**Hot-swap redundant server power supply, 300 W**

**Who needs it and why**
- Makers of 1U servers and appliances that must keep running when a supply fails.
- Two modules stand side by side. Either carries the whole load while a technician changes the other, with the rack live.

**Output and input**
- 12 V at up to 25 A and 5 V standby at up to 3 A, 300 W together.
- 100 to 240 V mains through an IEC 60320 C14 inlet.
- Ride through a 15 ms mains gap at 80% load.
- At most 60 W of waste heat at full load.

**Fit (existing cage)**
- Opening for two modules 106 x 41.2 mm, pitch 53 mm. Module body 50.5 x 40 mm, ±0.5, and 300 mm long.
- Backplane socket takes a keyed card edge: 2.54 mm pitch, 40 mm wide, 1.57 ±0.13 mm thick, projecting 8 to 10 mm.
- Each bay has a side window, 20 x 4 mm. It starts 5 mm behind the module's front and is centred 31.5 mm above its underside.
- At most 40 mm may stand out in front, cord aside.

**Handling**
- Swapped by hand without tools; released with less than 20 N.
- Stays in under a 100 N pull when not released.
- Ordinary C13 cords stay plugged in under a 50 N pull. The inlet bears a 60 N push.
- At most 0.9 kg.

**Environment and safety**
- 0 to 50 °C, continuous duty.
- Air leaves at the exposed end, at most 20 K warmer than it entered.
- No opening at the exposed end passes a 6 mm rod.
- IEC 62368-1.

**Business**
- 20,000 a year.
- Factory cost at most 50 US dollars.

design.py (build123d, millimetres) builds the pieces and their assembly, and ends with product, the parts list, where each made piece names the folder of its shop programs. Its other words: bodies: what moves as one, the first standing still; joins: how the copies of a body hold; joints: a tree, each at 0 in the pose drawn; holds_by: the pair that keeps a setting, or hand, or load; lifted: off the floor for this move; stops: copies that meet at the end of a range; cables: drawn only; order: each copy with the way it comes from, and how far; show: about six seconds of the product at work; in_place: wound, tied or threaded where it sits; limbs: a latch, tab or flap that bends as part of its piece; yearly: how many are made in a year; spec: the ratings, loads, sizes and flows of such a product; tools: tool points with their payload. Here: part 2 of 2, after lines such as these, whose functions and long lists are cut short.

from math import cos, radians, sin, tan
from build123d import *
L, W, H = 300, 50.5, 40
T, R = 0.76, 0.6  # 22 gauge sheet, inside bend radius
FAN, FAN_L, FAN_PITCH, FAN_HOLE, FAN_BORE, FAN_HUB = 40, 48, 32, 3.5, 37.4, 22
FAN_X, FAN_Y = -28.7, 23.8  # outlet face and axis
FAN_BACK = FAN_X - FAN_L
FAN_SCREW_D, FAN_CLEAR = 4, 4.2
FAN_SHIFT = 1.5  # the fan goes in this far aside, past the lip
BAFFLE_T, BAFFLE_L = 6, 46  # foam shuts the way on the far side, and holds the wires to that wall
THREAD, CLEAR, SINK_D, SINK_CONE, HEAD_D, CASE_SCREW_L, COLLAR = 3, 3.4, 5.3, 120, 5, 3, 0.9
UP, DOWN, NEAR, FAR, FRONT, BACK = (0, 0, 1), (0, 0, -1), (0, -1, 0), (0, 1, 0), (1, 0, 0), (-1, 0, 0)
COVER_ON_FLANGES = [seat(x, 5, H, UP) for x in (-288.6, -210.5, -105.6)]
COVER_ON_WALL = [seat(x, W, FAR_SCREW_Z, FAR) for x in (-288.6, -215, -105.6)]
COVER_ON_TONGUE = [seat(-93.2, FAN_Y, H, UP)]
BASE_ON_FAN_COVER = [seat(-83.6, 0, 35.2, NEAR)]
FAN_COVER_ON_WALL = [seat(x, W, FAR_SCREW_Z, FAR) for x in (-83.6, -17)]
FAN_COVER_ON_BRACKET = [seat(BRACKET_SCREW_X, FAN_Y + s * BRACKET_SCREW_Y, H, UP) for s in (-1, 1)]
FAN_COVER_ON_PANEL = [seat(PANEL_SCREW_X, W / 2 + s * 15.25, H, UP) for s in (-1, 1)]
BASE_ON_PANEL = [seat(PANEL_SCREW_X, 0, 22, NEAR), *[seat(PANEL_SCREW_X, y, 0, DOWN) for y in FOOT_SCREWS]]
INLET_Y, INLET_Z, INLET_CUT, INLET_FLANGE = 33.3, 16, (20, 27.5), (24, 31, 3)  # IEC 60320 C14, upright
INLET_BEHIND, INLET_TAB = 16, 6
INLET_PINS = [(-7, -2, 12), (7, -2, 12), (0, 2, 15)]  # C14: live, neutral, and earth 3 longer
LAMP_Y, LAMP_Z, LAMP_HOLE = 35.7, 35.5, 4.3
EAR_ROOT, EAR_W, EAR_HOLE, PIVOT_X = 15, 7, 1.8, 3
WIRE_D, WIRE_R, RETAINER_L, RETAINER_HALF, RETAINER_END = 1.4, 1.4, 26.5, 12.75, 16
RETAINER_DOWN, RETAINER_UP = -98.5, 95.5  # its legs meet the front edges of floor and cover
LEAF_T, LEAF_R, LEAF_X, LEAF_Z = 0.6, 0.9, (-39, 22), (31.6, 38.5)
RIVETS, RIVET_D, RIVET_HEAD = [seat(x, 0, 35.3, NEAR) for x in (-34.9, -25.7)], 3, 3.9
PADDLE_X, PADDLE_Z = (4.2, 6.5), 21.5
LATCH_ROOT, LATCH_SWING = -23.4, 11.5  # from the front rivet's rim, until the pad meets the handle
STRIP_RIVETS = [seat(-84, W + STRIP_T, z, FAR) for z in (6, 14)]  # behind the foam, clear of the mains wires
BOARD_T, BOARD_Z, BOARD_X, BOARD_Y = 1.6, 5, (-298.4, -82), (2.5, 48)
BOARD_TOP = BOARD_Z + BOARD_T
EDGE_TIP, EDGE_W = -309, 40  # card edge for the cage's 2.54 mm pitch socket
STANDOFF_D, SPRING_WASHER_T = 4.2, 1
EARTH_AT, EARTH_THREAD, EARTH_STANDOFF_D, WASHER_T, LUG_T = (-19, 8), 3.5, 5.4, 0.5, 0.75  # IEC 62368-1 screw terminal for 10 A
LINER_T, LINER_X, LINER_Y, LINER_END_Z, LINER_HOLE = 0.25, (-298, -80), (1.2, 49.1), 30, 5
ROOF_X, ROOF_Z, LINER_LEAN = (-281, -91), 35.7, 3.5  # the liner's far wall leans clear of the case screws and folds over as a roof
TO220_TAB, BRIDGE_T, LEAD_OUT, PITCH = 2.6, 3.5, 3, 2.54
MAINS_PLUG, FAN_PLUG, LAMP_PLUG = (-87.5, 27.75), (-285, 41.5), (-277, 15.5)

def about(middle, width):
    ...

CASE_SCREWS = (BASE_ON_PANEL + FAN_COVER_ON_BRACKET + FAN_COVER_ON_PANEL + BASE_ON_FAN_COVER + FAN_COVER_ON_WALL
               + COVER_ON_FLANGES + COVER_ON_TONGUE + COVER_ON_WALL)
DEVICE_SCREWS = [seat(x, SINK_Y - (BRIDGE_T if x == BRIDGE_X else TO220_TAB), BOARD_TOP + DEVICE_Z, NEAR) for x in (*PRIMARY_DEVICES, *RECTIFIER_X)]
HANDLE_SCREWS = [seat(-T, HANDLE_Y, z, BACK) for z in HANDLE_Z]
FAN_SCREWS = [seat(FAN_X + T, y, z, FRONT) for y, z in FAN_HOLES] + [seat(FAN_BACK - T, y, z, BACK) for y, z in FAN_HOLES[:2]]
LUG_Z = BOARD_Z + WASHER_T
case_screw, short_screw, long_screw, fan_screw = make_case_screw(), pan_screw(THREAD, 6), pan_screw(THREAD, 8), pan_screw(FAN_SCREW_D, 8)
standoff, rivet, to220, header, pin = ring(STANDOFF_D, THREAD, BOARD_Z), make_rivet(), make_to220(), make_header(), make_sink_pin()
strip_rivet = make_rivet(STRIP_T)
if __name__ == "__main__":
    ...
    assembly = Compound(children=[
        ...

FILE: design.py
        *[s.offset(SPRING_WASHER_T).location * long_screw for s in DEVICE_SCREWS],  # Device screw
        *[s.offset(SPRING_WASHER_T).location * long_screw for s in HANDLE_SCREWS],  # Handle screw
        *[s.location * fan_screw for s in FAN_SCREWS],  # Fan screw
        *[s.location * case_screw for s in CASE_SCREWS],  # Case screw
        *[s.location * rivet for s in RIVETS],  # Rivet
        *[s.location * strip_rivet for s in STRIP_RIVETS],  # Strip rivet
    ])

def made(name, material, finish, **more):
    return {name: {"folder": name.lower().replace(" ", "_"), "material": material, "finish": finish, **more}}


def bought(name, material, finish, grams, **more):
    return {"bought": name, "material": material, "finish": finish, "grams": grams, **more}


def thread(male, d, pitch, z0, z1):
    return [{"male": male, "d": d, "pitch": pitch, "from": [0, 0, z0], "to": [0, 0, z1]}]


def copies(name, first, last):
    return [f"{name}-{k}" for k in range(first, last + 1)]


def put(names, way, travel=50):
    return {"put": [names] if isinstance(names, str) else names, "from": way, "travel": travel}


def sprung(first_washer, screws, way, travel=20):
    return [put(copies("Spring washer", first_washer, first_washer + len(screws) - 1), way, travel), put(screws, way, travel)]


def case_screws(seats):
    """A step for each side that these screws come from."""
    ways = dict.fromkeys(tuple(s.z_dir) for s in seats)
    return [put([f"Case screw-{CASE_SCREWS.index(s) + 1}" for s in seats if tuple(s.z_dir) == way], way, 10) for way in ways]


def wire(d, colour, *points):
    return {"d": d, "finish": f"{colour} plastic", "through": [["case", at, way] for at, way in points]}


def under_baffle(y, z):
    return [((x, y, z), BACK) for x in about(FAN_X - FAN_L / 2, BAFFLE_L)[::-1]]


def mains_wire(colour, pin, z, plug_y):
    """Sleeved from end to end: from an inlet tab, along the far wall under the foam, down into the plug on the board."""
    x, y, _ = INLET_PINS[pin]
    tabs = -INLET_BEHIND - INLET_TAB / 2
    return wire(2.6, colour, ((tabs, INLET_Y - y + 2, INLET_Z + x), FAR), ((tabs - 1, 44, z), FAR), *under_baffle(W - T - 1.4, z),
                ((LINER_X[1] - 2, 45, z + 1), (-1, -1, 0.5)), ((MAINS_PLUG[0], 38, z + 11), (0, -1, 0.5)), ((MAINS_PLUG[0], plug_y, BOARD_TOP + 17), DOWN))


def signal_wire(colour, start, lanes, pin):
    """Low-voltage lead with reinforced insulation, over the liner's roof to a plug on the output side."""
    return wire(1.2, colour, *start, *[((x, y, ROOF_Z + 1), BACK) for x, y in zip(ROOF_X[::-1], lanes)], ((*pin, BOARD_TOP + 5), DOWN))


def fan_wire(colour, k):
    y = FAN_PLUG[1] + 3 - 2 * k
    return signal_wire(colour, [((FAN_BACK, FAN_Y + 18.8, 30.7 - 1.4 * k), BACK)], (y, y), (FAN_PLUG[0], y))


def lamp_wire(colour, k):
    z = 31 + 1.4 * k
    start = [((-8, LAMP_Y + (k - 0.5) * PITCH, LAMP_Z), BACK), ((-21, 44, z), (-1, 1, 0)), *under_baffle(W - 2 * T - 0.7, z), ((LINER_X[1] - 3, 44, z + 2.5), (-1, -1, 0.3))]
    return signal_wire(colour, start, (35 + 1.5 * k, LAMP_PLUG[1] + 1.5 * k), (LAMP_PLUG[0] + 2 * k - 1, LAMP_PLUG[1]))


PLATED = "#b9b0a2 nickel"
FAN_UNIT = "counter-rotating fan 40 x 40 x 48, 12 V 12 W 25 CFM 450 Pa, four leads: PWM input, alarm if either rotor stops"
PRIMARY_PARTS = ["Bridge rectifier-1", "Boost diode-1", *copies("Primary MOSFET", 1, 3)]
STANDOFFS = [*copies("Standoff", 1, 5), "Earth standoff-1"]
SECONDARY_PARTS = copies("Rectifier MOSFET", 1, 2)
STANDING_PARTS = ["Mains fuse-1", "Filter choke-1", "Boost choke-1", "Bulk capacitor-1", "Main transformer-1", "Standby transformer-1"]

product = {
    "name": "Hot-swap redundant server power supply module, 300 W",
    "yearly": 20000,
    "pieces": {
        **made("Base", "steel DC01", PLATED), **made("Main cover", "steel DC01", PLATED), **made("Fan cover", "steel DC01", PLATED),
        **made("Fan bracket", "steel DC01", PLATED), **made("Front panel", "steel DC01", PLATED),
        **made("Latch", "stainless steel 420", "stainless steel"),
        **made("Spring strip", "stainless steel 420", "stainless steel"),
        **made("Thumb pad", "TPE", "black rubber"),
        **made("Handle", "mild steel S235", "chrome"),
        **made("Cord retainer", "stainless steel 304", "stainless steel", flexible=True),  # hard-drawn wire
        **made("Liner", "PC V0", "black plastic", flexible=True),
        **made("Fan baffle", "foam", "black foam"),
        **made("Main board", "FR4", "green plastic"), **made("Control board", "FR4", "green plastic"), **made("Standby board", "FR4", "green plastic"),
        **made("Primary heat sink", "aluminium 6063-T6", "aluminium"), **made("Secondary heat sink", "aluminium 6063-T6", "aluminium"),
        "Mains inlet": bought("IEC 60320 C14 inlet, 10 A 250 V, snap-in by its long sides for 0.8 mm panel, solder tabs", "PA6 V0", "black plastic", 11),
        "Lamp holder": bought("snap-in panel clip for a 3 mm LED", "PA6", "black plastic", 0.1),
        "Status LED": {"bought": "LED 3", "finish": "green plastic"},
        "Fan frame": bought(FAN_UNIT, "PBT-GF30 V0", "black plastic", 45),
        "Fan outlet rotor": bought(FAN_UNIT, "PBT-GF30 V0", "black plastic", 15),
        "Fan inlet rotor": bought(FAN_UNIT, "PBT-GF30 V0", "black plastic", 20),
        "Bridge rectifier": bought("bridge rectifier GBU8K, 8 A 800 V, loss 5 W", "epoxy", "black plastic", 4),
        "Boost diode": bought("silicon carbide diode C3D04060F, TO-220F, 600 V, loss 2 W", "epoxy", "black plastic", 2),
        "Primary MOSFET": bought("MOSFET 600 V 0.19 ohm, TO-220F, loss 3 W", "epoxy", "black plastic", 2),
        "Rectifier MOSFET": bought("MOSFET 40 V 3 milliohm, TO-220F, loss 2.5 W", "epoxy", "black plastic", 2),

        "Filter choke": bought("common-mode ring choke 2 x 5 mH, 5 A", "ferrite and copper", "copper", 15),
        "Boost choke": bought("powder-core ring choke 450 uH, 6 A", "iron powder and copper", "copper", 38),
        "Bulk capacitor": bought("electrolytic capacitor 220 uF 450 V, 22 x 45, 105 C", "aluminium", "brown plastic", 26),
        "Mains fuse": bought("sand-filled ceramic fuse 5 x 20 with solder leads, T6.3AH 250 V, breaks 1500 A, sleeved", "ceramic", "black plastic", 1.5),
        "Sink thermistor": bought("NTC bead thermistor 470 kilohm, B 4400, insulated, 2.4 across", "epoxy", "black plastic", 0.1),
        "Glue bead": bought("neutral-cure RTV silicone adhesive, V0", "silicone", "white rubber", 0.2),
        "Main transformer": bought("resonant transformer PQ26/25, 32 : 2 + 2 turns, 330 uH of which 55 uH is leakage, reinforced insulation", "ferrite and copper", "yellow plastic", 68),
        "Standby transformer": bought("flyback transformer EE19, 78 : 9 : 13 turns for 12 V and 18 V, reinforced insulation", "ferrite and copper", "yellow plastic", 12),
        "Header": bought("right-angle pin header, 18 ways, 2.54 pitch", "brass", "black plastic", 1),
        "Sink pin": bought("knurled solder pin 2 x 10.5 with collar, tinned", "brass", "tin", 0.4),
        "Standoff": bought("self-clinching standoff M3 x 5 for thin sheet from 0.63", "steel", "zinc steel", 0.3, threads=thread(False, 3, 0.5, BOARD_Z, 0)),
        "Earth standoff": bought("self-clinching standoff M3.5 x 5 for thin sheet from 0.63", "steel", "zinc steel", 0.5, threads=thread(False, EARTH_THREAD, 0.6, BOARD_Z, 0)),
        "Toothed washer": bought("toothed lock washer DIN 6797 J 3.7", "spring steel", "zinc steel", 0.05),
        "Spring washer": bought("spring lock washer M3, DIN 7980, square section, 3.1 x 5.6 x 1", "spring steel", "zinc steel", 0.1),
        "Earth lug": bought("crimp ring terminal M3.5, 0.5-1.5 mm2", "copper", "tin", 0.7),
        "Earth screw": bought("pan head screw M3.5 x 5, cross recess", "steel", "zinc steel", 0.9, threads=thread(True, EARTH_THREAD, 0.6, 0, -5)),
        "Board screw": {"bought": "ISO7045 M3x6"}, "Device screw": {"bought": "ISO7045 M3x8"}, "Handle screw": {"bought": "ISO7045 M3x8"},
        "Fan screw": bought("thread-forming fan screw 4 x 8, small pan head, cross recess", "steel", "blackened steel", 0.9, threads=thread(True, FAN_SCREW_D, -1.4, 0, -8)),
        "Case screw": bought("countersunk screw M3 x 3, thin 120 degree head, cross recess, locking patch", "steel", "nickel", 0.2, threads=thread(True, 3, 0.5, -0.7, -CASE_SCREW_L)),
        "Rivet": bought("countersunk tubular rivet 3 x 0.3 x 2.5", "steel", "blackened steel", 0.06, set=True),
        "Strip rivet": bought("countersunk tubular rivet 3 x 0.3 x 2.2", "steel", "blackened steel", 0.06, set=True),
    },
    "bodies": {"case": ["Base-1"], "retainer": ["Cord retainer-1"], "inlet rotor": ["Fan inlet rotor-1"], "outlet rotor": ["Fan outlet rotor-1"]},
    "joins": [
        *[[s, "Base-1", "press"] for s in STANDOFFS],  # clinched: the sheet flows into a groove over a flush hexagon head
        *[[r, "Spring strip-1", "press"] for r in copies("Strip rivet", 1, 2)],  # setting swells them tight in its dimples
        ["Thumb pad-1", "Latch-1", "snap"], ["Mains inlet-1", "Front panel-1", "snap"], ["Lamp holder-1", "Front panel-1", "snap"],
        ["Status LED-1", "Lamp holder-1", "press"],  # its rim also clicks into the clip
        *[[p, "Primary heat sink-1", "press"] for p in copies("Sink pin", 1, 2)], *[[p, "Secondary heat sink-1", "press"] for p in copies("Sink pin", 3, 4)],
        *[[p, "Main board-1", "solder"] for p in PRIMARY_PARTS + SECONDARY_PARTS + STANDING_PARTS + copies("Sink pin", 1, 4) + copies("Header", 1, 2)],
        ["Sink thermistor-1", "Main board-1", "solder"], ["Sink thermistor-1", "Primary heat sink-1", "glue"], ["Fan baffle-1", "Base-1", "glue"],
        ["Header-1", "Control board-1", "solder"], ["Header-2", "Standby board-1", "solder"],
        *[[p, "Main board-1", "glue"] for p in ("Boost choke-1", "Main transformer-1", "Glue bead-1")], ["Glue bead-1", "Bulk capacitor-1", "glue"],
    ],
    "joints": [
        {"name": "retainer", "type": "hinge", "on": "case", "moves": "retainer", "at": [PIVOT_X, INLET_Y, INLET_Z], "axis": NEAR, "range": [RETAINER_DOWN, RETAINER_UP],
         "lifted": True, "holds_by": ["Cord retainer-1", "Front panel-1"]},
        {"name": "inlet fan", "type": "hinge", "on": "case", "moves": "inlet rotor", "at": [FAN_BACK, FAN_Y, H / 2], "axis": FRONT},
        {"name": "outlet fan", "type": "hinge", "on": "case", "moves": "outlet rotor", "at": [FAN_X, FAN_Y, H / 2], "axis": BACK},
    ],
    "stops": [{"joint": "retainer", "at": at, "between": ["Cord retainer-1", p]} for at, p in ((RETAINER_DOWN, "Base-1"), (RETAINER_UP, "Fan cover-1"))],
    # The leaf bends along its length, not at one point: the barb, 1.6 proud, is flush at about 6 N
    "limbs": [{"name": "latch", "of": "Latch-1", "box": [[LATCH_ROOT, -3, PADDLE_Z - 1], [LEAF_X[1] + 1, 3, H]], "at": [LATCH_ROOT, T + LEAF_T / 2, sum(LEAF_Z) / 2],
               "axis": UP, "range": [0, LATCH_SWING], "with": ["Thumb pad-1"]}],
    "cables": [  # sleeves on the soldered tabs and the crimped plugs at the board are left out
        mains_wire("brown", 0, 12, MAINS_PLUG[1] - 3.96), mains_wire("blue", 1, 16, MAINS_PLUG[1] + 3.96),
        wire(2, "green", ((-INLET_BEHIND - INLET_TAB / 2, INLET_Y - 4, INLET_Z), NEAR), ((EARTH_AT[0], EARTH_AT[1] + 15, LUG_Z + 1.65), NEAR)),
        *[fan_wire(colour, k) for k, colour in enumerate(("black", "red", "yellow", "blue"))], *[lamp_wire(colour, k) for k, colour in enumerate(("grey", "black"))],
    ],

    "order": [
        {"put": ["Base-1"]},
        put(STANDOFFS, DOWN, 10),
        {"group": "front", "steps": [
            {"put": ["Front panel-1"]}, put("Cord retainer-1", FRONT, 20), put("Handle-1", FRONT), *sprung(13, copies("Handle screw", 1, 2), BACK),
            put("Mains inlet-1", FRONT), put("Lamp holder-1", FRONT), put("Status LED-1", BACK, 15)]},
        put("@front", UP), *case_screws(BASE_ON_PANEL),
        {"put": ["Latch-1"], "path": [[0, 3, 0], [45, 0, 0]]},
        put(copies("Rivet", 1, 2), NEAR, 10),
        put("Spring strip-1", FAR), put(copies("Strip rivet", 1, 2), FAR, 10),
        put("Toothed washer-1", UP), put("Earth lug-1", UP), put("Earth screw-1", UP),
        put("Liner-1", UP),
        # The devices go on their sinks with thermal paste
        {"group": "primary", "steps": [{"put": ["Primary heat sink-1"]}, put([*copies("Sink pin", 1, 2), "Sink thermistor-1"], DOWN, 15),
                                       put(PRIMARY_PARTS, NEAR, 20), *sprung(6, copies("Device screw", 1, 5), NEAR)]},
        {"group": "secondary", "steps": [{"put": ["Secondary heat sink-1"]}, put(copies("Sink pin", 3, 4), DOWN, 15), put(SECONDARY_PARTS, NEAR, 20), *sprung(11, copies("Device screw", 6, 7), NEAR)]},
        {"group": "control", "steps": [{"put": ["Control board-1"]}, put("Header-1", FAR, 15)]},
        {"group": "standby", "steps": [{"put": ["Standby board-1"]}, put("Header-2", FAR, 15)]},
        {"group": "board", "steps": [{"put": ["Main board-1"]}, put("@primary", UP), put("@secondary", UP), put("@control", UP), put("@standby", UP), put(STANDING_PARTS, UP),
                                     {"put": ["Glue bead-1"], "in_place": "poured"}]},
        {"put": ["@board"], "path": [[0, 0, 2.7], [-230, 0, 0]]},
        *sprung(1, copies("Board screw", 1, 5), UP, 50),
        {"put": ["Fan baffle-1"], "path": [[0, -3, 0], [0, 0, 50]]},
        {"group": "fan", "steps": [
            {"put": ["Fan frame-1", "Fan inlet rotor-1", "Fan outlet rotor-1"]}, put("Fan bracket-1", FRONT), put(copies("Fan screw", 1, 4), FRONT, 20),
            put("Fan cover-1", UP), *case_screws(FAN_COVER_ON_BRACKET), put(copies("Fan screw", 5, 6), BACK, 25)]},
        {"put": ["@fan"], "path": [[0, FAN_SHIFT, 0], [0, 0, 50]]},
        *case_screws(FAN_COVER_ON_PANEL + BASE_ON_FAN_COVER + FAN_COVER_ON_WALL),
        put("Main cover-1", UP), *case_screws(COVER_ON_FLANGES + COVER_ON_TONGUE + COVER_ON_WALL),
        put("Thumb pad-1", FRONT, 20),
    ],
    "show": [
        {"light": True, "seconds": 0.5},
        {"move": {"inlet fan": 1800, "outlet fan": 1800}, "seconds": 2, "steady": True},
        {"move": {"retainer": 90}, "seconds": 1}, {"light": False, "seconds": 0.3},
        {"move": {"latch": LATCH_SWING}, "seconds": 0.7}, {"move": {"latch": 0}, "seconds": 0.5}, {"move": {"retainer": 0}, "seconds": 1},
    ],
    "spec": {
        "volts": 230, "watts": 300,  # it takes 100 to 240 V; the watts are its output
        "size": [PIVOT_X + RETAINER_L - EDGE_TIP, None, H],
        "mates": [["Mains inlet-1", "C14"], ["Fan frame-1", "fan 40"]],
        "swap": {"pull": FRONT, "grip": "Handle-1", "release": "latch", "tools": False},
        "air": {"in": BACK, "watts": 53, "rise": 15},
        "loads": [{"on": "Handle-1", "newtons": 100, "way": FRONT}, {"on": "Cord retainer-1", "newtons": 50, "way": FRONT},
                  {"on": "Mains inlet-1", "newtons": 60, "way": BACK}, {"on": "Mains inlet-1", "newtons": 50, "way": FRONT}],
    },
}
